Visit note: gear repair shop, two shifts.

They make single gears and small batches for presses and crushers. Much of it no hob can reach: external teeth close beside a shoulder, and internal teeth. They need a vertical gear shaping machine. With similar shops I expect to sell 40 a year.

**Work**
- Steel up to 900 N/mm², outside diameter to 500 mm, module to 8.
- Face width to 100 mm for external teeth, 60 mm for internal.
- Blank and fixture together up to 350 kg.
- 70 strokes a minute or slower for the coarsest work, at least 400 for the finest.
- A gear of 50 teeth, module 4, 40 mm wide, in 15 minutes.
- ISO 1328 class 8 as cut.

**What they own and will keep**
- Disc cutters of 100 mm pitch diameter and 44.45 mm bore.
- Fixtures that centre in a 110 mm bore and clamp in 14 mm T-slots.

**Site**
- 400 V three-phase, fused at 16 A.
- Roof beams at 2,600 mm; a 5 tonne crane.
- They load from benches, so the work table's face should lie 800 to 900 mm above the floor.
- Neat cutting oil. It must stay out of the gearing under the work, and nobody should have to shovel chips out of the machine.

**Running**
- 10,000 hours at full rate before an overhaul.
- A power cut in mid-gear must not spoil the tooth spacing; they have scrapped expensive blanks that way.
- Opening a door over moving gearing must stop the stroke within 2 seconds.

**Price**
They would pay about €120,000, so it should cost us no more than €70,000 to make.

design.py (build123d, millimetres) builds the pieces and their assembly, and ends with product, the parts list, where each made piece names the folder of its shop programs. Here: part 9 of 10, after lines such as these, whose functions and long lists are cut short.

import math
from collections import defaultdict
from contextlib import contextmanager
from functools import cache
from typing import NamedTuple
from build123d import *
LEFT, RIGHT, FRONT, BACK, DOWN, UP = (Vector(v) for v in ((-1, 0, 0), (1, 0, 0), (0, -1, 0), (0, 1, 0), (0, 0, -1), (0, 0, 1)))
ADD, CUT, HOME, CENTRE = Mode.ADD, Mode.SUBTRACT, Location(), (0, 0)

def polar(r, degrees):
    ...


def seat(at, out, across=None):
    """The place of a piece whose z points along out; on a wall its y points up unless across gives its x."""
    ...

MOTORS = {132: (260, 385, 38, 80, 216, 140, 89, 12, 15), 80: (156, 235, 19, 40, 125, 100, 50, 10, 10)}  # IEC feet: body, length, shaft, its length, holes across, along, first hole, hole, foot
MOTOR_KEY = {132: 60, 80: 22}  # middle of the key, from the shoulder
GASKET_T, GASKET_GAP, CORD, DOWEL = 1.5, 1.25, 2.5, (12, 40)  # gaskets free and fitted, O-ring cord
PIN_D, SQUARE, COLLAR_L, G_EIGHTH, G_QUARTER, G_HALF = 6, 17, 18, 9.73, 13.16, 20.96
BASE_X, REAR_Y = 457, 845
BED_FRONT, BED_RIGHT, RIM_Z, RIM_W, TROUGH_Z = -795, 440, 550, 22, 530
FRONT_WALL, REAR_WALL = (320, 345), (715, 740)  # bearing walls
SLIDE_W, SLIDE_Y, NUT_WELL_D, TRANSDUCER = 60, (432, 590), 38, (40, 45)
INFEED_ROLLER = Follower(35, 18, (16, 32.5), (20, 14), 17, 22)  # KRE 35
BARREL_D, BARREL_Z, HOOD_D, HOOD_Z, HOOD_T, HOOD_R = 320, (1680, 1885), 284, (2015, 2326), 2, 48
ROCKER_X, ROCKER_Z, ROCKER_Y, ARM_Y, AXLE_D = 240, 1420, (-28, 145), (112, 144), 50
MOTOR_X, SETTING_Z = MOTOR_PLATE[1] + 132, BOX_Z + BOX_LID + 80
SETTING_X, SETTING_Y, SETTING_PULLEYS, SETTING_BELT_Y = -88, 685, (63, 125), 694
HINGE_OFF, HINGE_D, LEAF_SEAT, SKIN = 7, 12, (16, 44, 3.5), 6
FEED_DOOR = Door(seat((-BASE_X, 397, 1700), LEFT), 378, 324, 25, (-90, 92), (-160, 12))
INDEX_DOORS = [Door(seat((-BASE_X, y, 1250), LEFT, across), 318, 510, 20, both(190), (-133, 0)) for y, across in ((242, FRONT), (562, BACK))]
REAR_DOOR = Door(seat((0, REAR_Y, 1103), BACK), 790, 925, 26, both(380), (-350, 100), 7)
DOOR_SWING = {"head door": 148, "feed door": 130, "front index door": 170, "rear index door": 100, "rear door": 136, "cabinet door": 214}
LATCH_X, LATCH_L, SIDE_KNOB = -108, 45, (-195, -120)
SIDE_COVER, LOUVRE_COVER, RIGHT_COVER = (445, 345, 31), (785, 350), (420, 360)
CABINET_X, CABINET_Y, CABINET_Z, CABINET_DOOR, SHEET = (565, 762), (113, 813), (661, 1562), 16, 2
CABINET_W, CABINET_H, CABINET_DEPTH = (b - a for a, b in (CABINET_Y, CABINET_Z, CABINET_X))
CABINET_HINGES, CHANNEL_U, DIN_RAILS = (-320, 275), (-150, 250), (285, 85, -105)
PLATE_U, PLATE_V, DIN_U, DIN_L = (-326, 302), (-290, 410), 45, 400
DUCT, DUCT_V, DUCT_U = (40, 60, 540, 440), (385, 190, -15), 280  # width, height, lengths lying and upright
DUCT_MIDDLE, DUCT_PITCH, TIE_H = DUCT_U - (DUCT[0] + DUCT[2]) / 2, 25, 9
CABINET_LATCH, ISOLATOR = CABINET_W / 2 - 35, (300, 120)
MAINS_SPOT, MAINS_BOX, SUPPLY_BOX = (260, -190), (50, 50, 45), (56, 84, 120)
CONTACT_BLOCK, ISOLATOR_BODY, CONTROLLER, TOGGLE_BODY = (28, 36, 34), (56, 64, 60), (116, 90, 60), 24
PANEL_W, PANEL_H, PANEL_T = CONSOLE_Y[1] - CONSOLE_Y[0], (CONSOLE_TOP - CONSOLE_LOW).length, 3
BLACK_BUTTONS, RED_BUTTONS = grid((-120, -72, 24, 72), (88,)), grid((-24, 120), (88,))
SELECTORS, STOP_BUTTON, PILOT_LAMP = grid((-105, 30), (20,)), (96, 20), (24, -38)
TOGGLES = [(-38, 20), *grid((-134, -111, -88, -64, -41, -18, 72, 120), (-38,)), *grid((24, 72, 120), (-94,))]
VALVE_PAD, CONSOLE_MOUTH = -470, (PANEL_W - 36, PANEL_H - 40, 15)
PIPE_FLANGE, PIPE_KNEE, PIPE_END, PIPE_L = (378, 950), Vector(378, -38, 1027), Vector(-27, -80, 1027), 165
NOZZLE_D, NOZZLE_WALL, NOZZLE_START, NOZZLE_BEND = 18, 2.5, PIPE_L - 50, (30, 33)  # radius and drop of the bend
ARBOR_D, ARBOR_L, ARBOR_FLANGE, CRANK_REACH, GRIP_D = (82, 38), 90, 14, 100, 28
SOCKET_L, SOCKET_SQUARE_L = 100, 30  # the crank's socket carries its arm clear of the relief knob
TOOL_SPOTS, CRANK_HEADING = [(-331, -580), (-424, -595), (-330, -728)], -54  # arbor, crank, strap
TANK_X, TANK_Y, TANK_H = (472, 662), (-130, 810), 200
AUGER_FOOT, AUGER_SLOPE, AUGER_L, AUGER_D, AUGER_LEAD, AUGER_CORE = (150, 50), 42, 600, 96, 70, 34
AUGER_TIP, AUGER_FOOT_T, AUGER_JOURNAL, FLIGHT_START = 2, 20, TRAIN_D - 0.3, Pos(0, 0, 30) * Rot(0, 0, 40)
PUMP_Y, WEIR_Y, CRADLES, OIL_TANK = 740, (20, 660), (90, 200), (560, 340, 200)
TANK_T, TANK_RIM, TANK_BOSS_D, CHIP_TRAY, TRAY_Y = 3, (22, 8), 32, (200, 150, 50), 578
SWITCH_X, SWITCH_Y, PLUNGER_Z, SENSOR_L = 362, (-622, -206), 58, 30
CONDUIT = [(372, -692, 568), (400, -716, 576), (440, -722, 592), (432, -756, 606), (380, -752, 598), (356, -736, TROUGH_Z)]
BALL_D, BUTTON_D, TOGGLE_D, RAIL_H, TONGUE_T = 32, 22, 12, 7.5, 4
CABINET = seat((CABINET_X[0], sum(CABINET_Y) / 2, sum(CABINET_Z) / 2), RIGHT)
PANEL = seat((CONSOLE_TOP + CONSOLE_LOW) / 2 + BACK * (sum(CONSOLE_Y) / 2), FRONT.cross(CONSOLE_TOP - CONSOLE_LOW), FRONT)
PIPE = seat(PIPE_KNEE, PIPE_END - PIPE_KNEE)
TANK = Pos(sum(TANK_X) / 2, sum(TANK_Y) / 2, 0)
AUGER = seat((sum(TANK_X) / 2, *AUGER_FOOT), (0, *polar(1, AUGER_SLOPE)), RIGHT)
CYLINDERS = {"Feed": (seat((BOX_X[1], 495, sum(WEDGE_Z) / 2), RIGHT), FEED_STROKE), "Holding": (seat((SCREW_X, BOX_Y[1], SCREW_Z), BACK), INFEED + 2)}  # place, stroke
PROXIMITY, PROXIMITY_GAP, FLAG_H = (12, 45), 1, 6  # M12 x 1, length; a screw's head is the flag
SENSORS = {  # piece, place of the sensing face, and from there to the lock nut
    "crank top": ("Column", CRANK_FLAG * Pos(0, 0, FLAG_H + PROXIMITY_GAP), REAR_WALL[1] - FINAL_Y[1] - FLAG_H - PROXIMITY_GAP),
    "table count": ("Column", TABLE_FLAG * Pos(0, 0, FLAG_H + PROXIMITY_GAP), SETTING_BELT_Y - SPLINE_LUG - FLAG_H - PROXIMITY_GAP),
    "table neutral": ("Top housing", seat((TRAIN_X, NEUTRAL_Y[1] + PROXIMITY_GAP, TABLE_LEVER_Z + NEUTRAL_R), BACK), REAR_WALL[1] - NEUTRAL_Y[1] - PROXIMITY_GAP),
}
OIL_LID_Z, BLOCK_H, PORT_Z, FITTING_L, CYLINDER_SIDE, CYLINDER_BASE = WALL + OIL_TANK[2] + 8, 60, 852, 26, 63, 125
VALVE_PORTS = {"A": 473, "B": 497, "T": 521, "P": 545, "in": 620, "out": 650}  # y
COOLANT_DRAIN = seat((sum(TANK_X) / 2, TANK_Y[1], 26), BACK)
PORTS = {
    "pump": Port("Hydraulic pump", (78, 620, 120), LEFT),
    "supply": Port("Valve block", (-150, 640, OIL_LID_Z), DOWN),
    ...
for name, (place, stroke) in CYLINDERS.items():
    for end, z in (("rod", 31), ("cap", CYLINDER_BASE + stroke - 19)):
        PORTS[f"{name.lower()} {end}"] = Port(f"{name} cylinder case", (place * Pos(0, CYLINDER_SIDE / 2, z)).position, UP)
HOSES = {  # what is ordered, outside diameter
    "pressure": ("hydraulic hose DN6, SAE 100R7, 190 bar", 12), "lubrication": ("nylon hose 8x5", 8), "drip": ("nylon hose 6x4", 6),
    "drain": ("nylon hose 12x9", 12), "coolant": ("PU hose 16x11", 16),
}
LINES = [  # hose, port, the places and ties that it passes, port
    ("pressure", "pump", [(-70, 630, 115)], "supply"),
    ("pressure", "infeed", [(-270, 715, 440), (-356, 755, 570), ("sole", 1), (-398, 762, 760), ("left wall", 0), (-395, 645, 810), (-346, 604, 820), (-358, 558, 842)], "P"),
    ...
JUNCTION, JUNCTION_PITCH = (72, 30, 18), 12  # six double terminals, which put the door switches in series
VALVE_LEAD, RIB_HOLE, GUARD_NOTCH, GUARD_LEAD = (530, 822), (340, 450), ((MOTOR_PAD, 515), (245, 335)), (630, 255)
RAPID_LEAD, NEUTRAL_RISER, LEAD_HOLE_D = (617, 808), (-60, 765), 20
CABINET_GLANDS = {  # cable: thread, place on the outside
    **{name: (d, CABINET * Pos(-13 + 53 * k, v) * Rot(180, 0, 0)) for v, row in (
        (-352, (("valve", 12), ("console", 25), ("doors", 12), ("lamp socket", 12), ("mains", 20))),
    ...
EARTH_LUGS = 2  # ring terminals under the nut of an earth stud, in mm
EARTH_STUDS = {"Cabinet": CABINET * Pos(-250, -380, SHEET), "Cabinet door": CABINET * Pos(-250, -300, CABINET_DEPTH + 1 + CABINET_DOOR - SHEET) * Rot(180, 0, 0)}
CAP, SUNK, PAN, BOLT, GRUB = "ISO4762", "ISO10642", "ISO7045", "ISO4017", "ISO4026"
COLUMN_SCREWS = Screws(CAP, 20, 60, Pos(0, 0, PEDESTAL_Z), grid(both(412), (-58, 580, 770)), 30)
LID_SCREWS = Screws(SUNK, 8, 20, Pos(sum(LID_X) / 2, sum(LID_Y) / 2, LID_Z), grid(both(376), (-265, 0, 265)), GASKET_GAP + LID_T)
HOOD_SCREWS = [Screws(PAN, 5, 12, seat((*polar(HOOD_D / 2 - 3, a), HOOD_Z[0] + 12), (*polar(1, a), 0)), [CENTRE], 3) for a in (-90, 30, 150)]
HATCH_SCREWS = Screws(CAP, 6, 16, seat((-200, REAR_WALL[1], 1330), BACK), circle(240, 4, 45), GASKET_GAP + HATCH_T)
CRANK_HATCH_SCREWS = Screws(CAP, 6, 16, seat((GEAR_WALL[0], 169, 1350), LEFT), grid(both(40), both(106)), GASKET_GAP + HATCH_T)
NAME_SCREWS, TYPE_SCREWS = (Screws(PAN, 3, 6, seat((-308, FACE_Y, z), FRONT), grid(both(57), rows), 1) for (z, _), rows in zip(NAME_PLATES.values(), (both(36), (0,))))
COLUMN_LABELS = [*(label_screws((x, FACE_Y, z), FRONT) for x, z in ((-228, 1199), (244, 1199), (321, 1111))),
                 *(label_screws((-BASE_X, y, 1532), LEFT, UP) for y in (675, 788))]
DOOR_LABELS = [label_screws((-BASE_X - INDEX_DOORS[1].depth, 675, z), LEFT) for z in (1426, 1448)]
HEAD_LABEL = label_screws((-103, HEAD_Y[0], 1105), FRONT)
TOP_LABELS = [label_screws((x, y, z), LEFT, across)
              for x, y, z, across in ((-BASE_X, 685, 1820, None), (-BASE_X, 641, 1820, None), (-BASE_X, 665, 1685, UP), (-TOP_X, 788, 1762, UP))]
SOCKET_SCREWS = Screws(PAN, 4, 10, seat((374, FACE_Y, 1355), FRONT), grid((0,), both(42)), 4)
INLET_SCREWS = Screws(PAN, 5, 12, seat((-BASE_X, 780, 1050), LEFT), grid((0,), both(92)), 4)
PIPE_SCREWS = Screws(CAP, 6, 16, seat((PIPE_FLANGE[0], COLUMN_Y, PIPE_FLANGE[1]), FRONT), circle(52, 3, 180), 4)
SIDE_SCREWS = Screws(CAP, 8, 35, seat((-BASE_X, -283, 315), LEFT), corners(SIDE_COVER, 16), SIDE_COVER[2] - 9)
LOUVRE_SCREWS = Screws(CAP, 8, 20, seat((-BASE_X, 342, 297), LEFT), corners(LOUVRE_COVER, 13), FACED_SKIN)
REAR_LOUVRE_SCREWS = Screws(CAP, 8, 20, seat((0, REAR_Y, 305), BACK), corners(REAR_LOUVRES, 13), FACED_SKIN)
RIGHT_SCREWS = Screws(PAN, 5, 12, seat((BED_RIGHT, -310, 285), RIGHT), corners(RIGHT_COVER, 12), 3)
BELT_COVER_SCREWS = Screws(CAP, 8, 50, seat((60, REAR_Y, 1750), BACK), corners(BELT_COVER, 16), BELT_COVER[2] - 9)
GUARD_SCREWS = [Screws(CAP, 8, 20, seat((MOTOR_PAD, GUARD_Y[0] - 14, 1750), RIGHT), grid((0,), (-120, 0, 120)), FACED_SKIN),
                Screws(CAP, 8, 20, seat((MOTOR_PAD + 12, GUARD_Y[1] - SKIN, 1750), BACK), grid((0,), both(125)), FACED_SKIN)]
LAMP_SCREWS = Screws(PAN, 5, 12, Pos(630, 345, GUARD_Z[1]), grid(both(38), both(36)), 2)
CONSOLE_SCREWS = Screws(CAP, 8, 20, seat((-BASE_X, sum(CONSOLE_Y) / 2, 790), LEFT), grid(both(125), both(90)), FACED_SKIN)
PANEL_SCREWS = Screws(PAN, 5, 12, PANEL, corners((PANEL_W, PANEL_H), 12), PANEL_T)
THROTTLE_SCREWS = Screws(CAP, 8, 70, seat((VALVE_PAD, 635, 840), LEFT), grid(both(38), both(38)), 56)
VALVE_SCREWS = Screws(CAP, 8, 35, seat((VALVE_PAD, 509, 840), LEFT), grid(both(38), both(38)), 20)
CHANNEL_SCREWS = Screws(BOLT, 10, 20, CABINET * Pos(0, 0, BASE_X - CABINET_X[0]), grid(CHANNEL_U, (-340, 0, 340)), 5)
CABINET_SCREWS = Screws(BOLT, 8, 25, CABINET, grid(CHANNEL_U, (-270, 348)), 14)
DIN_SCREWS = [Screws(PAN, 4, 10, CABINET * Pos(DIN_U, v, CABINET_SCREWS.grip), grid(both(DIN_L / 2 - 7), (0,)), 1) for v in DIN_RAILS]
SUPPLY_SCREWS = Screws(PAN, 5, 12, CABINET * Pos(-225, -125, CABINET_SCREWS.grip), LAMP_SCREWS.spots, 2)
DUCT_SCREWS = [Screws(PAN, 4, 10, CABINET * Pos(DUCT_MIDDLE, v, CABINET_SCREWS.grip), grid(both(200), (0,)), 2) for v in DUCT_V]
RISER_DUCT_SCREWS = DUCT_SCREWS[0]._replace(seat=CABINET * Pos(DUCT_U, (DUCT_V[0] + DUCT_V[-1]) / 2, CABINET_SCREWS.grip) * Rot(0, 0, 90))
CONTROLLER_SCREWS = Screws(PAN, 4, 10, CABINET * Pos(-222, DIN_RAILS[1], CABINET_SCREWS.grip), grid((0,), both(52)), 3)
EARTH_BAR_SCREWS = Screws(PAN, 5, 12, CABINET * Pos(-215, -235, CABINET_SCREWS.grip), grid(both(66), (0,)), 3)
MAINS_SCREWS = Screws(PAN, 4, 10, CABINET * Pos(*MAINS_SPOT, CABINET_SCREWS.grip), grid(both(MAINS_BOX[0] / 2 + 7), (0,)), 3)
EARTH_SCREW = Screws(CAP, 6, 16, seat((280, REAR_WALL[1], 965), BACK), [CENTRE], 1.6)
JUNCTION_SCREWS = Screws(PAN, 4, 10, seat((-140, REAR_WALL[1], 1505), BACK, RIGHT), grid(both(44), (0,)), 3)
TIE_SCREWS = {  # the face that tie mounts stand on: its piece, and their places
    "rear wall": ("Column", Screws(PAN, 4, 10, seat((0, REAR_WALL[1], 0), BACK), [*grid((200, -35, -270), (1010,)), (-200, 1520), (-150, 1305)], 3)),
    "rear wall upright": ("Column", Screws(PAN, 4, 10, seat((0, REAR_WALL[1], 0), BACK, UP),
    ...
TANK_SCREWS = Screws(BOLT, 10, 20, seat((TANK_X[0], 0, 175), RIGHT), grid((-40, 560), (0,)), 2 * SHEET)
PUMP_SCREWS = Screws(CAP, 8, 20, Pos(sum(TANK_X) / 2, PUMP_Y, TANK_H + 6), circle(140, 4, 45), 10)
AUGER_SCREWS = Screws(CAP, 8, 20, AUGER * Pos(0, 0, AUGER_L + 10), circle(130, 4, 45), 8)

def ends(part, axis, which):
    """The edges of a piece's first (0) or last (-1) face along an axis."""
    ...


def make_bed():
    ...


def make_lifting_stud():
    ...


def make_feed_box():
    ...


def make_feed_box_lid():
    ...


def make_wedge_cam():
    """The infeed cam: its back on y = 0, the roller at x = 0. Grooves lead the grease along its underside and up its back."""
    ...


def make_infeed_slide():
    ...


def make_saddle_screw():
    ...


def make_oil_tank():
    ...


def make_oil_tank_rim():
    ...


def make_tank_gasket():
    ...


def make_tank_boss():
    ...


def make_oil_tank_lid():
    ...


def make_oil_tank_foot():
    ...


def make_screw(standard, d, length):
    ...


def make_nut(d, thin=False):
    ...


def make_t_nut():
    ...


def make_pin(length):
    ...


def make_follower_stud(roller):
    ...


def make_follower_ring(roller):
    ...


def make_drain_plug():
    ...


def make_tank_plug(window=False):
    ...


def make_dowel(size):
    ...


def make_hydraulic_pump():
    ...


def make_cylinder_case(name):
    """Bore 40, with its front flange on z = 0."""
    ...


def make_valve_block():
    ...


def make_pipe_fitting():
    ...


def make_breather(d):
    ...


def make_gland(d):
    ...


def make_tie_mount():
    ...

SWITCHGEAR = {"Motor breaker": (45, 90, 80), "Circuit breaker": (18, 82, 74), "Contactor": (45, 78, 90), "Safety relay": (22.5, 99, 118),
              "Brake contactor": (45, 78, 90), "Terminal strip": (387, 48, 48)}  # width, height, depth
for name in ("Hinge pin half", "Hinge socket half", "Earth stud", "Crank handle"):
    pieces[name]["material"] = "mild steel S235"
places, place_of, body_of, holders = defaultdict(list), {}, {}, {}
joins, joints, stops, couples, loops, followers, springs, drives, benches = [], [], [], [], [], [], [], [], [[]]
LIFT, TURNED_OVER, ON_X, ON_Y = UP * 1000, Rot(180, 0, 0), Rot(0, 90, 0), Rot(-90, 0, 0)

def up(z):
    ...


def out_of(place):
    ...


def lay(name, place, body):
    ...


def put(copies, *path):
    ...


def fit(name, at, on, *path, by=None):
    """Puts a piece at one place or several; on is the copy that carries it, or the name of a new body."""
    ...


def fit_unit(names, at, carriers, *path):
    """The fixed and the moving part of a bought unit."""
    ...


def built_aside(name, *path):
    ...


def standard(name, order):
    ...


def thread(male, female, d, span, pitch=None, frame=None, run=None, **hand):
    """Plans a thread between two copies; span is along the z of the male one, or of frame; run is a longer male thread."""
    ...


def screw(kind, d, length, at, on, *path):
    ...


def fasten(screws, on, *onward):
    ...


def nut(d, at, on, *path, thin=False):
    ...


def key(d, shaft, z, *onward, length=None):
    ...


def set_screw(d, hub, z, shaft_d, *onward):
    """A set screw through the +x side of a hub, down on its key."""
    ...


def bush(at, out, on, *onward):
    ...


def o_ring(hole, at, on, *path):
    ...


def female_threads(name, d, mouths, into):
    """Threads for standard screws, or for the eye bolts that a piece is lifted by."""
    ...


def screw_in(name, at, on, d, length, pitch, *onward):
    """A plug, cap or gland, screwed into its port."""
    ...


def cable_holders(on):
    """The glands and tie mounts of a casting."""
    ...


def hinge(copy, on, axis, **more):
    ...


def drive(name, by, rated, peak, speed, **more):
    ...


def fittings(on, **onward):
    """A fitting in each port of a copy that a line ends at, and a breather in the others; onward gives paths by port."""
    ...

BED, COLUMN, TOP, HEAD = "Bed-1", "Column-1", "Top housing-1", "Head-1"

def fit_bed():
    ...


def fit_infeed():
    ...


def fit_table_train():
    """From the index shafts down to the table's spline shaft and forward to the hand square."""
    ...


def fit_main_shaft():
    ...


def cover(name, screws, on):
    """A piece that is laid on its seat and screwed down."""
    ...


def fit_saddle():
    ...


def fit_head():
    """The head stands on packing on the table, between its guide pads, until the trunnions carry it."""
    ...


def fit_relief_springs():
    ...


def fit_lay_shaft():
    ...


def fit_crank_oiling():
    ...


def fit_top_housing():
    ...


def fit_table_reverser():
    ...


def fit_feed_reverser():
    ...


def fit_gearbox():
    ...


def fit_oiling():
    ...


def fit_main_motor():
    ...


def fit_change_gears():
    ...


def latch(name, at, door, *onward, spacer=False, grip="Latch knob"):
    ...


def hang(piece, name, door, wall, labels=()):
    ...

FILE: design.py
def fit_covers():
    fit("Hood", up(HOOD_Z[0]), HEAD, UP * 320)
    for screws in HOOD_SCREWS:
        fasten(screws, HEAD)
    fit("Top gasket", LID_SCREWS.seat, TOP, UP * 30)
    fit("Hatch gasket", HATCH_SCREWS.seat, COLUMN, BACK * 30)
    fit("Crank hatch gasket", CRANK_HATCH_SCREWS.seat, COLUMN, LEFT * 100)
    cover("Crank hatch", CRANK_HATCH_SCREWS, COLUMN)
    fit("Worm plug", seat((ROCKER_X, REAR_WALL[1], ROCKER_Z), BACK), COLUMN, BACK * 150, by="press")
    o_ring(15, [seat((VALVE_PAD - 1, y, PORT_Z), LEFT) for y in VALVE_PORTS.values()], COLUMN, LEFT * 20)
    for name, screws, on in (("Top lid", LID_SCREWS, TOP), ("Hatch", HATCH_SCREWS, COLUMN), ("Belt cover", BELT_COVER_SCREWS, TOP), ("Side cover", SIDE_SCREWS, BED),
                             ("Side louvres", LOUVRE_SCREWS, BED), ("Rear louvres", REAR_LOUVRE_SCREWS, BED), ("Right cover", RIGHT_SCREWS, BED),
                             ("Name plate", NAME_SCREWS, COLUMN), ("Type plate", TYPE_SCREWS, COLUMN), ("Label", HEAD_LABEL, HEAD), *(("Label", s, TOP) for s in TOP_LABELS),
                             ("Mains inlet", INLET_SCREWS, COLUMN), ("Lamp socket", SOCKET_SCREWS, COLUMN),
                             ("Throttle valve", THROTTLE_SCREWS, COLUMN), ("Direction valve", VALVE_SCREWS, COLUMN)):
        cover(name, screws, on)
    thread(fit("Thumb knob", SIDE_SCREWS.seat * Pos(*SIDE_KNOB, SIDE_COVER[2]), BED, LEFT * 15), "Side cover-1", 8, (-12, 0))
    female_threads("Rear door", 10, [(0, REAR_DOOR.height / 2, 11)], FRONT * 18)
    hang("Feed door", "feed door", FEED_DOOR, TOP)
    hang("Index door", "front index door", INDEX_DOORS[0], COLUMN)
    hang("Rear index door", "rear index door", INDEX_DOORS[1], COLUMN, DOOR_LABELS)
    hang("Rear door", "rear door", REAR_DOOR, COLUMN)


def fit_motor_guard():
    guard = fit("Motor guard", HOME, TOP, RIGHT * 310)
    for screws in GUARD_SCREWS:
        fasten(screws, guard)
    holders["lamp transformer", "unit"] = cover("Transformer", LAMP_SCREWS, guard)
    cable_holders(guard)

def fit_coolant():
    o_ring(21, PIPE_SCREWS.seat * up(1), COLUMN, FRONT * 20)
    flange = cover("Pipe flange", PIPE_SCREWS, COLUMN)
    with built_aside("coolant pipe", FRONT * 900):
        elbow = fit("Swivel elbow", Pos(PIPE_KNEE), flange)
        pipe = fit("Coolant pipe", PIPE, elbow, out_of(PIPE) * 20)
        fit("Nozzle pipe", PIPE, pipe, out_of(PIPE) * 80)
        clamp = PIPE * Pos(NOZZLE_D / 2 + 10, 0, PIPE_L + 8) * ON_X
        screw(GRUB, 6, 10, clamp, pipe, out_of(clamp) * 12)
    thread(elbow, flange, G_HALF, (10, 22), 1.814, PIPE_SCREWS.seat)
    thread(pipe, elbow, G_HALF, (10, 19), 1.814)
    with built_aside("coolant tank", RIGHT * 200):
        tank = fit("Coolant tank", TANK, BED)
        fit("Tank side", TANK_SCREWS.seat, tank, LEFT * 20, by="weld")
        fit("Tank weir", [seat((TANK.position.X, y, 0), FRONT) for y in WEIR_Y], tank, UP * 190, by="weld")
        fit("Pump plate", PUMP_SCREWS.seat, tank, UP * 20, by="weld")
        screw_in("Tank plug", COOLANT_DRAIN * up(16), fit("Tank boss", COOLANT_DRAIN, tank, BACK * 20, by="weld"), G_HALF, 12, 1.814)
        fittings(fit("Coolant pump", PUMP_SCREWS.seat, tank, UP * 190))
        fasten(PUMP_SCREWS, tank)
    fasten(TANK_SCREWS, tank, RIGHT * 60, UP * 60, RIGHT * 200)
    with built_aside("chip auger", UP * 20, out_of(AUGER) * 280, RIGHT * 300):
        trough = fit("Auger trough", AUGER, tank)
        fit("Auger flange", AUGER_SCREWS.seat, trough, out_of(AUGER) * 20, by="weld")
        bush_seat = fit("Auger foot", AUGER, trough, out_of(AUGER) * -30, by="weld")
        bush((AUGER * up(AUGER_FOOT_T)).position, out_of(AUGER), bush_seat)
        cradles = fit("Auger cradle", [AUGER * up(z) for z in CRADLES], trough, Plane(AUGER).y_dir * 50, by="weld")
        with built_aside("auger drive", out_of(AUGER) * 620):
            parts = [lay("Auger motor case", AUGER_SCREWS.seat, trough), lay("Auger motor shaft", AUGER_SCREWS.seat * TURNED_OVER, "auger")]
            put(parts)
            key(MOTORS[80][2], parts[1], MOTOR_KEY[80])
            set_screw(6, fit("Chip auger", AUGER, parts[1], out_of(AUGER) * -50), AUGER_L - 14, MOTORS[80][2])
        fasten(AUGER_SCREWS, trough)
    joins.extend([cradle, tank, "weld"] for cradle in cradles)
    joins.append([fit("Chip tray", Pos(TANK.position.X, TRAY_Y, TANK_H), tank, UP * 3, RIGHT * 220, by="rests"), "Tank side-1", "rests"])
    hinge(parts[1], trough, out_of(AUGER))
    drive("auger", parts, 40, 80, 120)
    lay_hoses(LINES[-1:])


def operator(name, at, on, wall, block_name="Contact block"):
    """22 mm operators through a wall, each held by its block behind."""
    fronts = fit(name, at, on, out_of(at[0]) * 20)
    for front, rear in zip(fronts, fit(block_name, [place * up(-wall) for place in at], on, out_of(at[0]) * -20, *([RIGHT * 200] if wall == SHEET else []))):
        thread(front, rear, BUTTON_D, (-16, -wall), 1.5)


def fit_console():
    console = fit("Console", HOME, COLUMN, LEFT * 30)
    holders["console screws"], *_ = fasten(CONSOLE_SCREWS, console)
    with built_aside("button panel", out_of(PANEL) * 60):
        panel = fit("Button panel", PANEL, console)
        for name, spots in (("Black button", BLACK_BUTTONS), ("Red button", RED_BUTTONS), ("Selector switch", SELECTORS), ("Stop button", [STOP_BUTTON]),
                            ("Pilot lamp", [PILOT_LAMP])):
            operator(name, [PANEL * Pos(*spot, PANEL_T) for spot in spots], panel, PANEL_T)
        toggles = [PANEL * Pos(*spot, PANEL_T) for spot in TOGGLES]
        for switch, ring in zip(fit("Toggle switch", toggles, panel, out_of(PANEL) * -35), fit("Toggle nut", toggles, panel, out_of(PANEL) * 30)):
            thread(switch, ring, TOGGLE_D, (0, 3), 0.75)
    fasten(PANEL_SCREWS, console)


def earth_stud(on):
    place = EARTH_STUDS[on.rpartition("-")[0]]
    stud = fit("Earth stud", place, on, out_of(place) * 20, by="weld")
    thread(stud, nut(6, place * up(3 + EARTH_LUGS), stud, out_of(place) * 20), 6, (3, 16))


def fit_cabinet():
    face = CABINET_DEPTH + 1 + CABINET_DOOR
    fit("Cabinet channel", [CABINET * Pos(u, 0) for u in CHANNEL_U], COLUMN, RIGHT * 20)
    fasten(CHANNEL_SCREWS, COLUMN, BACK * 60, RIGHT * 150)
    with built_aside("cabinet", RIGHT * 200):
        box = fit("Cabinet", CABINET, COLUMN)
        fit("Latch keeper", CABINET * Pos(CABINET_W / 2 - SHEET, 0, face - LATCH_L), box, RIGHT * 40, by="weld")
        earth_stud(box)
        for cable, (d, place) in CABINET_GLANDS.items():
            gland = holders[cable] = fit(f"Gland M{d}", place, box, out_of(place) * 12)
            thread(gland, fit(f"Gland nut M{d}", place * up(-SHEET) * TURNED_OVER, box, out_of(place) * -12), d, (-7, -SHEET), 1.5)
    fit("Plate spacer", CABINET_SCREWS.on(HOME), box, RIGHT * 200)
    with built_aside("switchgear", RIGHT * 200):
        plate = fit("Mounting plate", CABINET, box)
        rows = (["Motor breaker"] * 5 + ["Circuit breaker"] * 4, ["Contactor"] * 6 + ["Brake contactor", "Safety relay"], ["Terminal strip"])
        for screws, row in zip(DIN_SCREWS, rows):
            rail, u = cover("DIN rail", screws, plate), 14 - DIN_L / 2 if len(row) > 1 else -SWITCHGEAR[row[0]][0] / 2
            for name in row:
                fit(name, screws.seat * Pos(u + SWITCHGEAR[name][0] / 2, 0), rail, RIGHT * 20, by="snap")
                u += SWITCHGEAR[name][0] + 5
        cover("Power supply", SUPPLY_SCREWS, plate)
        cover("Mains terminals", MAINS_SCREWS, plate)
        cable_holders(plate)
        for name, screws in (("Controller", CONTROLLER_SCREWS), ("Earth bar", EARTH_BAR_SCREWS), ("Upright duct", RISER_DUCT_SCREWS),
                             *(("Duct", screws) for screws in DUCT_SCREWS)):
            cover(name, screws, plate)
    fasten(CABINET_SCREWS, box)
    operator("Isolator handle", [CABINET * Pos(CABINET_W / 2, *ISOLATOR) * ON_X], box, SHEET, "Isolator")
    fit("Door seal", CABINET, box, RIGHT * 40, by="glue")
    with built_aside("cabinet door", FRONT * 15, RIGHT * 60):
        door = fit("Cabinet door", CABINET * up(face) * TURNED_OVER, "cabinet door")
        earth_stud(door)
        latch("cabinet latch", CABINET * Pos(CABINET_LATCH, 0, face) * Rot(0, 0, 180), door, spacer=True, grip="Cabinet lock")
    for v in CABINET_HINGES:
        halves = fit_unit(("Hinge pin half", "Hinge socket half"), CABINET * Pos(-CABINET_W / 2 - HINGE_OFF, v, CABINET_DEPTH + 0.5), (box, door), FRONT * 20)
        joins.extend([half, on, "weld"] for half, on in zip(halves, (box, door)))
    hinge(halves[1], box, DOWN, range=[0, DOOR_SWING["cabinet door"]], holds_by="hand", lifts_off=True, after={"cabinet latch": 90})


def lay_tools():
    tilt = math.degrees(math.atan((ARBOR_D[0] - ARBOR_D[1]) / 2 / (ARBOR_L - ARBOR_FLANGE)))
    arbor = Pos(*TOOL_SPOTS[0], TROUGH_Z) * Rot(90 + tilt, 0, 0) * Pos(0, ARBOR_D[0] / 2, -ARBOR_FLANGE)
    crank = seat((*TOOL_SPOTS[1], TROUGH_Z + GRIP_D / 2), (*polar(1, CRANK_HEADING), 0), (*polar(1, CRANK_HEADING - 90), 0))
    crank *= Rot(0, 0, -math.degrees(math.asin((RIM_Z - TROUGH_Z) / CRANK_REACH)))  # its grip lies on the rim
    with built_aside("hand crank", UP * 100):
        grip = fit("Crank handle", crank * up(SOCKET_L), fit("Crank socket", crank, BED, by="rests"), out_of(crank) * 20, by="weld")
    joins.append([grip, BED, "rests"])
    for name, place in (("Work arbor", arbor), ("Clamp strap", Pos(*TOOL_SPOTS[2], TROUGH_Z))):
        fit(name, place, BED, UP * 100, by="rests")


# ---------------------------------------------------------------- hoses and wiring
# Supplies: 400 V three-phase, 16 A, from the inlet through covered terminals and the isolator; 24 V DC, 5 A, with its 0 V earthed, from the power
# supply; 24 V AC from the lamp transformer through a 6 A breaker to the socket. Each motor has its breaker and contactor, the table's setting motor two
# contactors, which close only while the table reverser is in neutral. The main motor's brake is lifted by the motor's own supply, and sets without it;
# with "setting up" switched on and the ram at rest, the brake contactor feeds it from the breaker instead and the main contactor stays open, so that
# the ram can be cranked over by hand.
# The controller reads the console, two limit switches, three proximity switches (top of the stroke, turns of the table's worm, reverser in neutral)
# and the feed cylinder's transducer. It works contactors, lamp and valves: rapid to the blank, feed to each cut's depth, hold there, rapid return.
# The stop button and the five door switches cut its outputs' supply through the safety relay.
def phases(name):
    return [f"{name} L{k}" for k in (1, 2, 3)]


MOTOR_AMPS = {"main motor": 9.8, "hydraulic pump": 1.9, "setting motor": 1.9, "coolant pump": 0.45, "auger motor": 0.45}
COILS = ["run main", "run hydraulics", "table left", "table right", "run coolant", "run auger", "lift brake"]
SOLENOIDS = ["feed valve", "return valve", "rapid valve"]
BUTTON_INPUTS = {"Black button": ["control on", "start hydraulics", "start stroke", "inch stroke"], "Red button": ["stop hydraulics", "stop stroke"],
                 "Selector switch": ["turn table", "table way"]}
TOGGLE_INPUTS = ["automatic", "coolant on", "auger on", "infeed on", "one cut", "two cuts", "three cuts", "finishing turn", "stop at top", "internal gear",
                 "saddle return", "setting up"]
GUARDED = ["head door", "feed door", "front index door", "rear index door", "rear door"]
CONSOLE_NETS = ["24V", *(net for nets in BUTTON_INPUTS.values() for net in nets), *TOGGLE_INPUTS, "guard 0", "guard 1", "pilot", "0V"]
MAINS_NETS, BRAKE_NETS = [*phases("mains"), "N", "PE"], phases("brake")[:2]
CABLES = {  # from the terminal strip: mm2, nets
    **{name: (1.5, [*phases(name), "PE", *BRAKE_NETS * (name == "main motor")]) for name in MOTOR_AMPS},
    "lamp transformer": (1, ["primary L1", "primary L2", "lamp secondary 24V", "lamp 0V", "PE"]), "lamp socket": (0.75, ["lamp 24V", "lamp 0V"]),
    "console": (0.75, CONSOLE_NETS), "valve": (0.5, [*SOLENOIDS[:2], "0V"]), "rapid": (0.75, [SOLENOIDS[2], "0V"]),
    **{name: (0.75, ["24V", name]) for name in ("front limit", "rear limit")},
    **{name: (0.5, ["24V", "0V", name]) for name in (*SENSORS, "infeed position")},
    "doors": (0.75, ["guard 1", f"guard {len(GUARDED) + 1}"]),
}
TERMINAL_PITCH, MAINS_PITCH, WIRE_W, TERMINAL_L, CABLE_SLACK = 5, 8, CABINET_SCREWS.grip + 30, {"ferrule": 5, "ring M6": 11}, 1.004
harnesses = []


def in_cabinet(u, v, w=WIRE_W):
    return (CABINET * Pos(u, v, w)).position


def behind_panel(u, v, depth):
    return (PANEL * Pos(u, v, -depth)).position


def gland_spot(cable):
    return (CABINET.inverse() * CABINET_GLANDS[cable][1]).position


def terminal_row():
    """(cable, net, u) of each terminal, in the order of the glands."""
    row = [(cable, net) for cable in sorted(CABLES, key=lambda cable: round(gland_spot(cable).X)) for net in CABLES[cable][1]]
    return [(cable, net, DIN_U + TERMINAL_PITCH * (k - (len(row) - 1) / 2)) for k, (cable, net) in enumerate(row)]


def wire_of(net):
    """The size and colour of a net's wires, and their amps."""
    if net == "PE":
        return "2.5 mm2 green-yellow", 0
    if net[-3:-1] == " L":
        amps = next((amps for name, amps in {**MOTOR_AMPS, "primary": 0.8, "brake": 0.3}.items() if net.startswith(name)), 13)
        return f"{4 if amps > 12 else 2.5 if amps > 5 else 1.5} mm2 black", amps
    return "0.75 mm2 red", 4 if net.startswith("lamp") else 3 if net.endswith("V") else 1.3 if net in SOLENOIDS else 0.3 if net in COILS else 0.05


class Harness:
    def __init__(self, name, after=None):
        self.ends, self.holds, self.runs, self.wires, self.cables, self.nets = {}, {}, [], [], [], {}
        harnesses.append({"name": name, "after": after or list(place_of)[-1], "ends": self.ends, "holds": self.holds, "runs": self.runs, "wires": self.wires,
                          "cables": self.cables})

    def end(self, name, on, at, out, nets=(), row=None, pitch=TERMINAL_PITCH, by="ferrule"):
        """Terminals in a row about a point."""
        pins = {str(k + 1): Vector(at) + row * pitch * (k - (len(nets) - 1) / 2) for k in range(len(nets))} if row else {}
        self.ends[name], self.nets[name] = {"on": on, "by": by, "at": at, "out": out} | ({"pins": pins} if pins else {}), nets
        return name

    def ring(self, name, on, face, out):
        self.ends[name] = {"on": on, "by": "ring M6", "at": face.position, "out": Vector(out).normalized(), "row": out_of(face)}
        return name

    def gland(self, copy):
        self.holds[copy] = {"by": copy, "at": (place_of[copy] * up(6)).position, "along": out_of(place_of[copy])}
        return copy

    def tie(self, face, k, bundle=10):
        mount = holders[face][k]
        self.holds[mount] = {"tie": mount, "at": (place_of[mount] * up(TIE_H + bundle / 2)).position, "along": Plane(place_of[mount]).x_dir}
        return mount

    def fork(self, at, along):
        name = f"fork {len(self.holds) + 1}"
        self.holds[name] = {"at": at, "along": Vector(along).normalized()}
        return name

    def leaving(self, name, toward):
        """Where the free length starts at an end or hold, and which way."""
        spot = (self.ends | self.holds)[name]
        at, way = Vector(spot["at"]), Vector(spot["out" if "out" in spot else "along"])
        if "out" in spot:
            return at + way * TERMINAL_L.get(spot["by"], 0), way
        return at, way * math.copysign(1, way.dot(Vector(toward) - at))

    def curve(self, first, points, last):
        spots = self.ends | self.holds
        way = [spots[first]["at"], *points, spots[last]["at"]]
        (start, out), (end, back) = self.leaving(first, way[1]), self.leaving(last, way[-2])
        return Spline(start, *points, end, tangents=(out, -back), tangent_scalars=(1, 1))

    def run(self, first, *via, dressed=False, **more):
        """Ends and holds by name, and the points between them; each free length is that of a fair curve through these."""
        steps, points = [first], []
        for step in via:
            if isinstance(step, str):
                steps += [0 if dressed else math.ceil(self.curve(steps[-1], points, step).length * CABLE_SLACK), *points, step]
                points = []
            else:
                points.append(Vector(step))
        self.runs.append({"via": steps, **more} | ({"dressed": True} if dressed else {}))

    def dress(self, *via):
        """Single wires, bent by hand."""
        self.run(*via, dressed=True)

    def loop_through(self, ends):
        """Wires each net from terminal to terminal, in the order of the ends; neighbours on the terminal strip have its own bridges."""
        last = {}
        for end in ends:
            for k, net in enumerate(self.nets[end], 1):
                if net in last and net not in self.nets[end][:k - 1]:
                    self.wires.append([net, last[net], f"{end}.{k}", *wire_of(net)])
                last[net] = f"{end}.{k}"

    def cable(self, name, *inside):
        """A cable from the terminal strip to the end of its name, as far as the cabinet's gland; gives the gland."""
        (size, nets), us, spot = CABLES[name], [u for cable, _, u in terminal_row() if cable == name], gland_spot(name)
        u, v = sum(us) / len(us), DIN_RAILS[-1] - SWITCHGEAR["Terminal strip"][1] / 2
        start = self.end(f"{name} terminals", "Terminal strip-1", in_cabinet(u, v), DOWN, nets, BACK)
        w = 62 if spot.Y > -360 else 90
        self.run(start, *(inside or (in_cabinet(u, v - 60), in_cabinet(spot.X, spot.Y + w - 10, w))), self.gland(holders[name]))
        self.cores(start, name, size, nets)
        return holders[name]

    def cores(self, start, end, size, nets):
        colours = ["green-yellow" if net == "PE" else "blue" if net == "N" else "black" for net in nets]
        self.cables.append({"kind": f"{len(nets)}x{size} PUR cable", "from": start, "to": end,
                            "cores": [[net, str(k), str(k), colour, wire_of(net)[1]] for k, (net, colour) in enumerate(zip(nets, colours), 1)]})

    def feed(self, name, on, at, out, row, *inside, pitch=TERMINAL_PITCH, by="ferrule"):
        self.end(name, on, at, out, CABLES[name][1], row, pitch, by)
        return self.cable(name, *inside)

    def sensor(self, name):
        rear = SENSORS[name][1] * up(PROXIMITY[1])
        return self.feed(name, holders[name, "sensor"], rear.position, out_of(rear), UP, pitch=2, by="lead")


def lay_hoses(lines):
    for hose, start, passes, end in lines:
        h, (kind, d) = Harness(f"Hose {start} to {end}"), HOSES[hose]
        for port in (start, end):
            h.end(port, holders["port", port], Vector(PORTS[port].at) + PORTS[port].out * FITTING_L, PORTS[port].out, by="fitting")
        h.run(start, *(h.tie(*at, d) if at[0] in TIE_SCREWS else at for at in passes), end)
        h.cables.append({"kind": kind, "d": d, "from": start, "to": end})


def wire_switchgear():
    h, branches = Harness("Switchgear", after="Isolator-1"), defaultdict(list)

    def terminals(copy, height, pitch, top=(), bottom=()):
        """Each 25 mm of a row of 5 mm terminals, or a whole row of wider ones, goes through the nearest slot of the duct beside it."""
        middle, v, _ = (CABINET.inverse() * place_of[copy]).position
        for nets, side in ((top, 1), (bottom, -1)):
            count = len(nets) if pitch > TERMINAL_PITCH else DUCT_PITCH // TERMINAL_PITCH
            for k in range(0, len(nets), count or 1):
                group, edge = nets[k:k + count], v + side * height / 2
                u = middle + pitch * (k + (len(group) - len(nets)) / 2)
                name = h.end(f"{copy} {'top' if side > 0 else 'bottom'} {k + 1}", copy, in_cabinet(u, edge), UP * side, group, BACK, pitch)
                slot_u = DUCT_MIDDLE + DUCT_PITCH * round((u - DUCT_MIDDLE) / DUCT_PITCH)
                branches[min(DUCT_V, key=lambda duct: abs(duct - edge)), slot_u].append((name, side))

    isolator = [h.end(f"isolator {name}", "Isolator-1", in_cabinet(CABINET_W / 2 - 45, ISOLATOR[0] + side * ISOLATOR_BODY[0] / 2, ISOLATOR[1]), UP * side,
                      phases(name), RIGHT, 14) for name, side in (("mains", 1), ("switched", -1))]
    for k, motor in enumerate(MOTOR_AMPS, 1):
        terminals(f"Motor breaker-{k}", SWITCHGEAR["Motor breaker"][1], 14, phases("switched"), phases(f"{motor} fused"))
    for k, nets in enumerate((("switched L1", "primary L1"), ("switched L2", "primary L2"), ("secondary 24V", "24V"), ("lamp secondary 24V", "lamp 24V")), 1):
        terminals(f"Circuit breaker-{k}", SWITCHGEAR["Circuit breaker"][1], 14, nets[:1], nets[1:])
    for k, (motor, coil) in enumerate(zip(sorted([*MOTOR_AMPS, "setting motor"], key=list(MOTOR_AMPS).index), COILS), 1):
        terminals(f"Contactor-{k}", SWITCHGEAR["Contactor"][1], 10, [*phases(f"{motor} fused"), coil], [*phases(motor)[::-1 if coil == "table right" else 1], "0V"])
    terminals("Brake contactor-1", SWITCHGEAR["Brake contactor"][1], 8, [*phases("main motor")[:2], *phases("main motor fused")[:2], COILS[-1]], [*BRAKE_NETS, "0V"])
    terminals("Safety relay-1", SWITCHGEAR["Safety relay"][1], 6, ["24V", "guard 0", f"guard {len(GUARDED) + 1}"], ["0V", "safe 24V"])
    terminals("Terminal strip-1", SWITCHGEAR["Terminal strip"][1], TERMINAL_PITCH, [net for _, net, _ in terminal_row()])
    terminals("Controller-1", CONTROLLER[1], TERMINAL_PITCH, [*CONSOLE_NETS[1:-4], "front limit", "rear limit"],
              ["24V", "0V", "safe 24V", *COILS, *SOLENOIDS, "pilot", *SENSORS, "infeed position"])
    terminals("Power supply-1", SUPPLY_BOX[1], 10, ["primary L1", "primary L2", "PE", "secondary 24V", "0V"])
    mains = h.end("mains", "Mains terminals-1", in_cabinet(MAINS_SPOT[0], MAINS_SPOT[1] + MAINS_BOX[1] / 2), UP, MAINS_NETS, BACK, MAINS_PITCH)
    bar = h.end("earth bar", "Earth bar-1", (EARTH_BAR_SCREWS.seat * Pos(50, 6, 12)).position, UP, ["PE"])
    h.loop_through(list(h.ends))
    h.wires.append(["0V>PE", "Power supply-1 top 1.5", f"{bar}.1", "1.5 mm2 green-yellow"])

    tees = [h.fork(in_cabinet(DUCT_U, v - 50), UP) for v in DUCT_V[:2]]
    for v in DUCT_V:
        before, inside = None, []
        for slot_u in sorted(u for duct, u in branches if duct == v):
            ways = [(name, in_cabinet(slot_u, v - side * DUCT[0] / 2)) for name, side in branches[v, slot_u]]
            if v == DUCT_V[-1] and slot_u > DIN_U - DIN_L / 2 and bar:
                ways.append((bar, in_cabinet(-164, -190), in_cabinet(-162, -70), in_cabinet(-160, v - DUCT[0] / 2)))
                bar = None
            if before is None and len(ways) == 1:
                before, *inside = *ways[0], in_cabinet(slot_u, v)
                continue
            fork = h.fork(in_cabinet(slot_u + 22, v), BACK)
            for way in ways + [(before, *inside)] * bool(before):
                h.dress(*way, fork)
            before, inside = fork, []
        h.dress(before, in_cabinet(DUCT_U, v), tees[v != DUCT_V[0]])
    h.dress(*tees)
    h.dress(mains, in_cabinet(DUCT_U + 6, DUCT_V[-1] - 50, WIRE_W + 16), in_cabinet(DUCT_U + 6, DUCT_V[-1] + 40, WIRE_W + 16), tees[1])
    h.dress(isolator[0], in_cabinet(DUCT_U + 10, DUCT_V[0] + 5, 85), tees[0])
    h.dress(isolator[1], in_cabinet(DUCT_U + 6, DUCT_V[1] + 20, 80), tees[1])


def earth_lead(h, u, stud):
    """6 mm2 from the earth bar to a stud; gives the end on the bar."""
    h.wires.append(["PE", "bar.1", f"{stud}.1", "6 mm2 green-yellow"])
    return h.end("bar", "Earth bar-1", (EARTH_BAR_SCREWS.seat * Pos(u, -6, 12)).position, DOWN)


def wire_earths():
    box, door = (place * up(3) for place in EARTH_STUDS.values())
    h = Harness("Cabinet earth")
    h.dress(earth_lead(h, -35, "box"), h.ring("box", "Earth stud-1", box, UP))
    h = Harness("Door earth")
    h.run(h.ring("box", "Earth stud-1", box, UP + FRONT), (600, 165, 790), (690, 160, 900), (766, 205, 875), h.ring("door", "Earth stud-2", door, UP))
    h.wires.append(["PE", "box.1", "door.1", "2.5 mm2 flex green-yellow"])


def wire_console(h):
    """The cable ends behind the panel; its cores run between the rows of switches."""
    out, across, depth = -out_of(PANEL), Plane(PANEL).x_dir, 46
    nets = {**{f"Toggle switch-{k}": ["24V", net] for k, net in enumerate(TOGGLE_INPUTS, 1)},
            **{f"Contact block-{k}": pair for k, pair in enumerate([*(["24V", net] for net in CONSOLE_NETS[1:9]), CONSOLE_NETS[-4:-2], CONSOLE_NETS[-2:]], 1)}}
    spots = {copy: (PANEL.inverse() * place_of[copy]).position for copy in nets}
    h.ends["console"], h.nets["console"] = {"by": "strip", "at": behind_panel(-20, 16, 70), "along": Vector(3, 4, 0).normalized()}, CONSOLE_NETS
    order = ["console"]
    for v, copies in ((54, [c for c in nets if spots[c].Y > 0]), (-66, [c for c in nets if spots[c].Y < 0])):
        for side in (-1, 1):
            row = sorted((c for c in copies if side * (spots[c].X + 5) > 0), key=lambda c: -side * spots[c].X)
            before = None
            for u in dict.fromkeys(round(spots[c].X) for c in row):
                here = [h.end(c, c, behind_panel(u, spots[c].Y, TOGGLE_BODY if "Toggle" in c else CONTACT_BLOCK[2]), out, nets[c], across, 8,
                              "solder" if "Toggle" in c else "screw") for c in row if round(spots[c].X) == u]
                if before is None and len(here) == 1:
                    before = here[0]
                    continue
                fork = h.fork(behind_panel(u - side * 12, v, depth), across)
                for name in here + [before] * bool(before):
                    h.dress(name, fork)
                before = fork
            h.dress(before, behind_panel(u - side * 30, v, depth + 6), "console")
            order += row
    h.loop_through(order)


def junction(k, row):
    """The place on the terminal block between its terminals k and k + 1."""
    return (JUNCTION_SCREWS.seat * Pos(JUNCTION_PITCH * (k - 3), 8 * row, JUNCTION[2])).position


def wire_doors():
    ways = {  # glands by their piece, ties by face and number, and points
        "head door": [(-235, 805, 1518), "Column", (-240, 560, 1520), (-230, 260, 1520), "Head", (-112, 0, 1497)],
        "feed door": [(-230, 818, 1490), (-345, 800, 1495), (-355, 780, 1570), (-362, 778, 1630), ("belt bay", 0), (-375, 772, 1805), (-260, 768, 1838),
                      (-219, 728, 1842), (-245, 700, 1837), ("gearbox", 0), (-330, 670, 1837), (-328, 600, 1842), (-362, 572, 1848)],
        "front index door": [(-190, 815, 1525), (-300, 812, 1527), "Column", (-341, 700, 1518), ("gear wall", 1), (-332, 425, 1494), (-362, 388, 1491)],
        "rear index door": [(-180, 810, 1475), (-335, 780, 1410), ("rear wall upright", 1), ("rear wall upright", 0), (-346, 798, 1066), "Column",
                            (-341, 700, 1049), ("gear wall", 0), (-338, 450, 1012), (-362, 418, 1009)],
        "rear door": [(-70, 802, 1520), (80, 780, 1525), ("rear wall", 3), (355, 765, 1545)],
    }
    for k, name in enumerate(GUARDED, 1):
        h, switch, nets = Harness(f"{name.capitalize()} switch"), holders[name, "switch"], [f"guard {k}", f"guard {k + 1}"]
        h.run(h.end("block", "Terminal block-1", junction(k, (-1) ** k), BACK, nets, RIGHT, JUNCTION_PITCH),
              *(h.gland(holders[name, at]) if isinstance(at, str) else h.tie(*at, 6) if at[0] in TIE_SCREWS else at for at in ways[name]),
              h.end(name, switch, (place_of[switch] * up(-SENSOR_L)).position, -out_of(place_of[switch]), nets, UP, 2.4, "lead"))
        h.cores("block", name, 0.75, nets)

def wire_machine():
    h = Harness("Lower bay", after=holders["console screws"])
    first, motor, last = h.fork((320, 440, 810), LEFT), h.fork((-130, 434, 812), LEFT), h.fork((-345, 434, 812), LEFT)
    wire_console(h)
    h.run(h.cable("console"), (420, 475, 770), first)
    h.run(h.feed("valve", "Direction valve-1", (VALVE_PAD, *VALVE_LEAD), RIGHT, UP, pitch=2, by="lead"), (425, 450, 765), first)
    h.run(h.feed("setting motor", "Setting motor case-1", (SETTING_X - 103, 553, SETTING_Z), FRONT, UP), (425, 450, 735), first)
    h.run(h.sensor("table count"), (430, 462, 745), first)
    h.run(h.feed("rapid", "Throttle valve-1", (VALVE_PAD, *RAPID_LEAD), RIGHT, UP), (470, 440, 745), (420, 438, 752), first)
    h.run(first, h.tie("tunnel wall", 2, 20), h.tie("tunnel wall", 1, 20), motor, h.tie("tunnel wall", 0, 18), last, cover="ties")
    h.run(motor, (-186, 470, 826), "setting motor")
    h.run(last, (-385, 455, 790), (-385, 520, 772), (-350, 595, 746), "table count")
    h.run(last, (-385, 465, 796), (-392, 515, 798), (-432, 530, 822), "valve")
    h.run(last, (-378, 460, 800), (-380, 540, 792), (-392, 600, 796), (-432, *RAPID_LEAD), "rapid")
    h.run(last, (-395, 436, 798), (-425, 400, 792), (-424, 330, 789), "console")

    h, (place, stroke) = Harness("Infeed position"), CYLINDERS["Feed"]
    tail = (place * up(CYLINDER_BASE + stroke + TRANSDUCER[1])).position
    h.run(h.feed("infeed position", "Feed cylinder case-1", tail, RIGHT, UP, pitch=2, by="lead"), (430, 528, 728), (365, 502, 672), "infeed position")

    h, (u, v) = Harness("Mains"), MAINS_SPOT
    start = h.end("mains terminals", "Mains terminals-1", in_cabinet(u, v - MAINS_BOX[1] / 2), DOWN, MAINS_NETS, BACK, MAINS_PITCH)
    h.cores(start, h.end("mains", "Mains inlet-1", INLET_SCREWS.seat.position, RIGHT, MAINS_NETS, UP, 3.7), 2.5, MAINS_NETS)
    h.run(start, in_cabinet(u - 8, v - 80, 55), in_cabinet(gland_spot("mains").X + 14, gland_spot("mains").Y + 22, 58), h.gland(holders["mains"]))
    h.run(holders["mains"], (BASE_X - 30, 668, 762), (360, 715, 785), (335, 780, 880),
          (340, 785, 970), *(h.tie("rear wall", k) for k in (2, 1, 0)), (-330, 770, 1012), (-410, 780, 1046), "mains")

    h = Harness("Rear bay")
    first, branch, last = h.fork((375, 715, 815), (0, 1, 1)), h.fork((362, 765, 930), UP), h.fork((350, 755, 1160), UP)
    glands = [h.feed("lamp socket", "Lamp socket-1", SOCKET_SCREWS.seat.position, BACK, UP),
              h.feed("doors", "Terminal block-1", junction(3, 1), BACK, RIGHT, pitch=JUNCTION_PITCH * len(GUARDED)), h.sensor("crank top"),
              h.sensor("table neutral"), h.gland(holders["frame earth"])]
    h.run(earth_lead(h, 35, "frame"), in_cabinet(-170, -380, 30), in_cabinet(-80, -425, 40), in_cabinet(gland_spot("frame earth").X - 25, -415, 50), glands[-1])
    for gland in glands:
        at = place_of[gland].position
        h.run(gland, (BASE_X - 30, at.Y + 6, at.Z + 4), first)
    h.run(first, branch, h.tie("rear wall upright", 2), last, cover="ties")
    h.run(branch, (345, 755, 964), h.ring("frame", holders["earth screw"], EARTH_SCREW.seat, RIGHT))
    h.run(last, (325, 775, 1215), (255, 795, 1208), "crank top")
    h.run(last, (290, 762, 1265), h.tie("rear wall", 4, 6), (0, 756, 1325), h.tie("rear wall upright", 6, 6), (*NEUTRAL_RISER, 1545), (*NEUTRAL_RISER, 1605),
          (-95, 758, 1646), h.tie("belt bay wall", 0, 6), (-255, 775, 1690), (-288, 788, 1750), "table neutral")
    h.run(last, h.tie("rear wall upright", 3, 6), (240, 782, 1497), (60, 804, 1508), (-80, 812, 1497), "doors")
    h.run(last, (346, 795, 1272), h.gland(holders["lamp socket", "Column"]), (345, 330, 1300), (345, 80, 1325), (372, -40, 1353), "lamp socket")

    h = Harness("Bed")
    first, pump, limits = h.fork((355, 745, 660), DOWN), h.fork((350, 745, 540), DOWN), h.fork((340, -290, 491), FRONT)
    switches = [h.feed(f"{end} limit", f"Limit switch-{k}", (SWITCH_X + 10, y - 70, CONDUIT[0][2]), FRONT, RIGHT, pitch=3)
                for k, (end, y) in enumerate(zip(("front", "rear"), SWITCH_Y), 1)]
    for gland in (*switches, h.feed("hydraulic pump", "Hydraulic pump-1", (224, 620, 388), RIGHT, BACK)):
        at = place_of[gland].position
        h.run(gland, (BASE_X - 40, at.Y + 6, at.Z - 8), (362, 720, 705), first)
    h.run(first, pump, cover="ties")
    h.run(pump, (330, 660, 410), "hydraulic pump")
    h.run(pump, (345, 690, 465), (RIB_HOLE[0], 384, RIB_HOLE[1]), h.tie("deck", 1), (RIB_HOLE[0], -78, RIB_HOLE[1] + 12), h.tie("deck", 0), limits, cover="ties")
    front, rear = (h.gland(holders[f"{end} limit", "Bed"]) for end in ("front", "rear"))
    h.run(limits, (368, -365, 474), (372, -390, 505), rear, (372, -370, 580), (372, -320, 572), "rear limit")
    h.run(limits, (RIB_HOLE[0], -550, RIB_HOLE[1]), (354, -715, 465), front)
    h.run(front, *CONDUIT[-2:0:-1], "front limit", cover="grey conduit 10")

    h = Harness("Main motor", after="Isolator-1")
    h.feed("main motor", "Main motor case-1", (MOTOR_X, 528, 1900), FRONT, RIGHT, in_cabinet(-190, -240, 65), in_cabinet(-305, -170, 40), h.tie("plate", 0),
           h.tie("plate", 1), in_cabinet(-280, 415, 95), in_cabinet(-180, 428, 75))
    h.run(holders["main motor"], (485, 297, 1565), (482, 290, 1650), (484, 295, 1800), (545, 375, 1895), "main motor")
    h = Harness("Lamp transformer")
    h.feed("lamp transformer", holders["lamp transformer", "unit"], (GUARD_LEAD[0], 303, 2010), FRONT, RIGHT, in_cabinet(-200, -210, 80), in_cabinet(-315, -150, 55),
           h.tie("plate", 2, 8), h.tie("plate", 3, 8), in_cabinet(-300, 420, 60), in_cabinet(-225, 430, 50))
    h.run(holders["lamp transformer"], (490, 265, 1560), (485, 262, 1650), (560, 255, 1800), (626, 255, 1880), h.gland(holders["lamp transformer", "Motor guard"]),
          (GUARD_LEAD[0], 266, 1995), "lamp transformer")
    for name, on, screws, along, way in (("auger motor", "Auger motor case-1", AUGER_SCREWS, (88, 120), (712, 660, 540)),
                                         ("coolant pump", "Coolant pump-1", PUMP_SCREWS, (90, 105), (722, 660, 350))):
        h = Harness(name.capitalize())
        h.run(h.feed(name, on, (screws.seat * Pos(along[0], 0, along[1])).position, RIGHT, BACK, in_cabinet(gland_spot(name).X, -330, 130)), way, name)


# ---------------------------------------------------------------- the whole machine

def fit_machine():
    fit_bed()
    fit_infeed()
    with built_aside("column", UP * 400):
        fittings(fit("Column", HOME, BED), **dict.fromkeys(("A", "B", "T", "P", "in", "out"), (RIGHT * 200, DOWN * 250)))
        for screws in COLUMN_LABELS:
            cover("Label", screws, COLUMN)
        cable_holders(COLUMN)
        cover("Terminal block", JUNCTION_SCREWS, COLUMN)
        fit(standard("Earth washer", "ISO7089 M6"), EARTH_SCREW.seat, COLUMN, BACK * 20)
        holders["earth screw"], = fasten(EARTH_SCREW, COLUMN)
        fit_table_train()
        fit_main_shaft()
    for x, y in COLUMN_SCREWS.spots:
        onward = (UP * 170, RIGHT * (math.copysign(345, x) - x), BACK * 350) if y > 0 else (UP * 25, FRONT * 100)
        fasten(COLUMN_SCREWS._replace(spots=[(x, y)]), COLUMN, *onward)
    fit_saddle()
    fit_head()
    fit_relief_springs()
    fit_lay_shaft()
    fit_crank_oiling()
    fit_top_housing()
    fit_table_reverser()
    fit_feed_reverser()
    fit_gearbox()
    fit_oiling()
    fit_main_motor()
    fit_change_gears()
    fit_covers()
    fit_coolant()
    fit_cabinet()
    fit_motor_guard()
    fit_console()
    wire_switchgear()
    wire_earths()
    wire_doors()
    wire_machine()
    lay_tools()


if __name__ == "__main__":
    fit_machine()
    assembly = Compound(children=[
        places["Bed"][0] * make_bed(),  # Bed-1
        *[place * make_lifting_stud() for place in places["Lifting stud"]],  # Lifting stud
        *[place * make_drain_plug() for place in places["Drain plug"]],  # Drain plug
        *[place * make_dowel(DOWEL) for place in places["Dowel"]],  # Dowel
        *[place * make_gland(25) for place in places["Gland M25"]],  # Gland M25
        *[place * make_gland(20) for place in places["Gland M20"]],  # Gland M20
        *[place * make_gland(12) for place in places["Gland M12"]],  # Gland M12
        *[place * make_tie_mount() for place in places["Tie mount"]],  # Tie mount
        *[place * make_screw(PAN, 4, 10) for place in places["Pan screw M4x10"]],  # Pan screw M4x10
        places["Oil tank"][0] * make_oil_tank(),  # Oil tank-1
        places["Oil tank foot"][0] * make_oil_tank_foot(),  # Oil tank foot-1
        places["Oil tank rim"][0] * make_oil_tank_rim(),  # Oil tank rim-1
        *[place * make_tank_boss() for place in places["Tank boss"]],  # Tank boss
        places["Sight glass"][0] * make_tank_plug(window=True),  # Sight glass-1
        *[place * make_tank_plug() for place in places["Tank plug"]],  # Tank plug
        places["Tank gasket"][0] * make_tank_gasket(),  # Tank gasket-1
        places["Oil tank lid"][0] * make_oil_tank_lid(),  # Oil tank lid-1
        places["Hydraulic pump"][0] * make_hydraulic_pump(),  # Hydraulic pump-1
        *[place * make_pipe_fitting() for place in places["Pipe fitting"]],  # Pipe fitting
        *[place * make_screw(BOLT, 10, 20) for place in places["Bolt M10x20"]],  # Bolt M10x20
        places["Valve block"][0] * make_valve_block(),  # Valve block-1
        *[place * make_screw(CAP, 8, 70) for place in places["Cap screw M8x70"]],  # Cap screw M8x70
        *[place * make_breather(G_HALF) for place in places["Filler cap"]],  # Filler cap
        places["Feed box"][0] * make_feed_box(),  # Feed box-1
        places["Wedge cam"][0] * make_wedge_cam(),  # Wedge cam-1
        places["Infeed slide"][0] * make_infeed_slide(),  # Infeed slide-1
        *[place * make_follower_stud(INFEED_ROLLER) for place in places["Follower stud"]],  # Follower stud
        *[place * make_follower_ring(INFEED_ROLLER) for place in places["Follower ring"]],  # Follower ring
        *[place * make_nut(16, thin=True) for place in places["Follower nut"]],  # Follower nut
        places["Saddle screw"][0] * make_saddle_screw(),  # Saddle screw-1
        *[place * make_pin(40) for place in places["Pin 6x40"]],  # Pin 6x40
        places["Feed box lid"][0] * make_feed_box_lid(),  # Feed box lid-1
        *[place * make_t_nut() for place in places["T-nut"]],  # T-nut
        *[place * make_screw(BOLT, 8, 25) for place in places["Bolt M8x25"]],  # Bolt M8x25
        *[place * make_screw(CAP, 12, 140) for place in places["Cap screw M12x140"]],  # Cap screw M12x140
        places["Feed cylinder case"][0] * make_cylinder_case("Feed"),  # Feed cylinder case-1
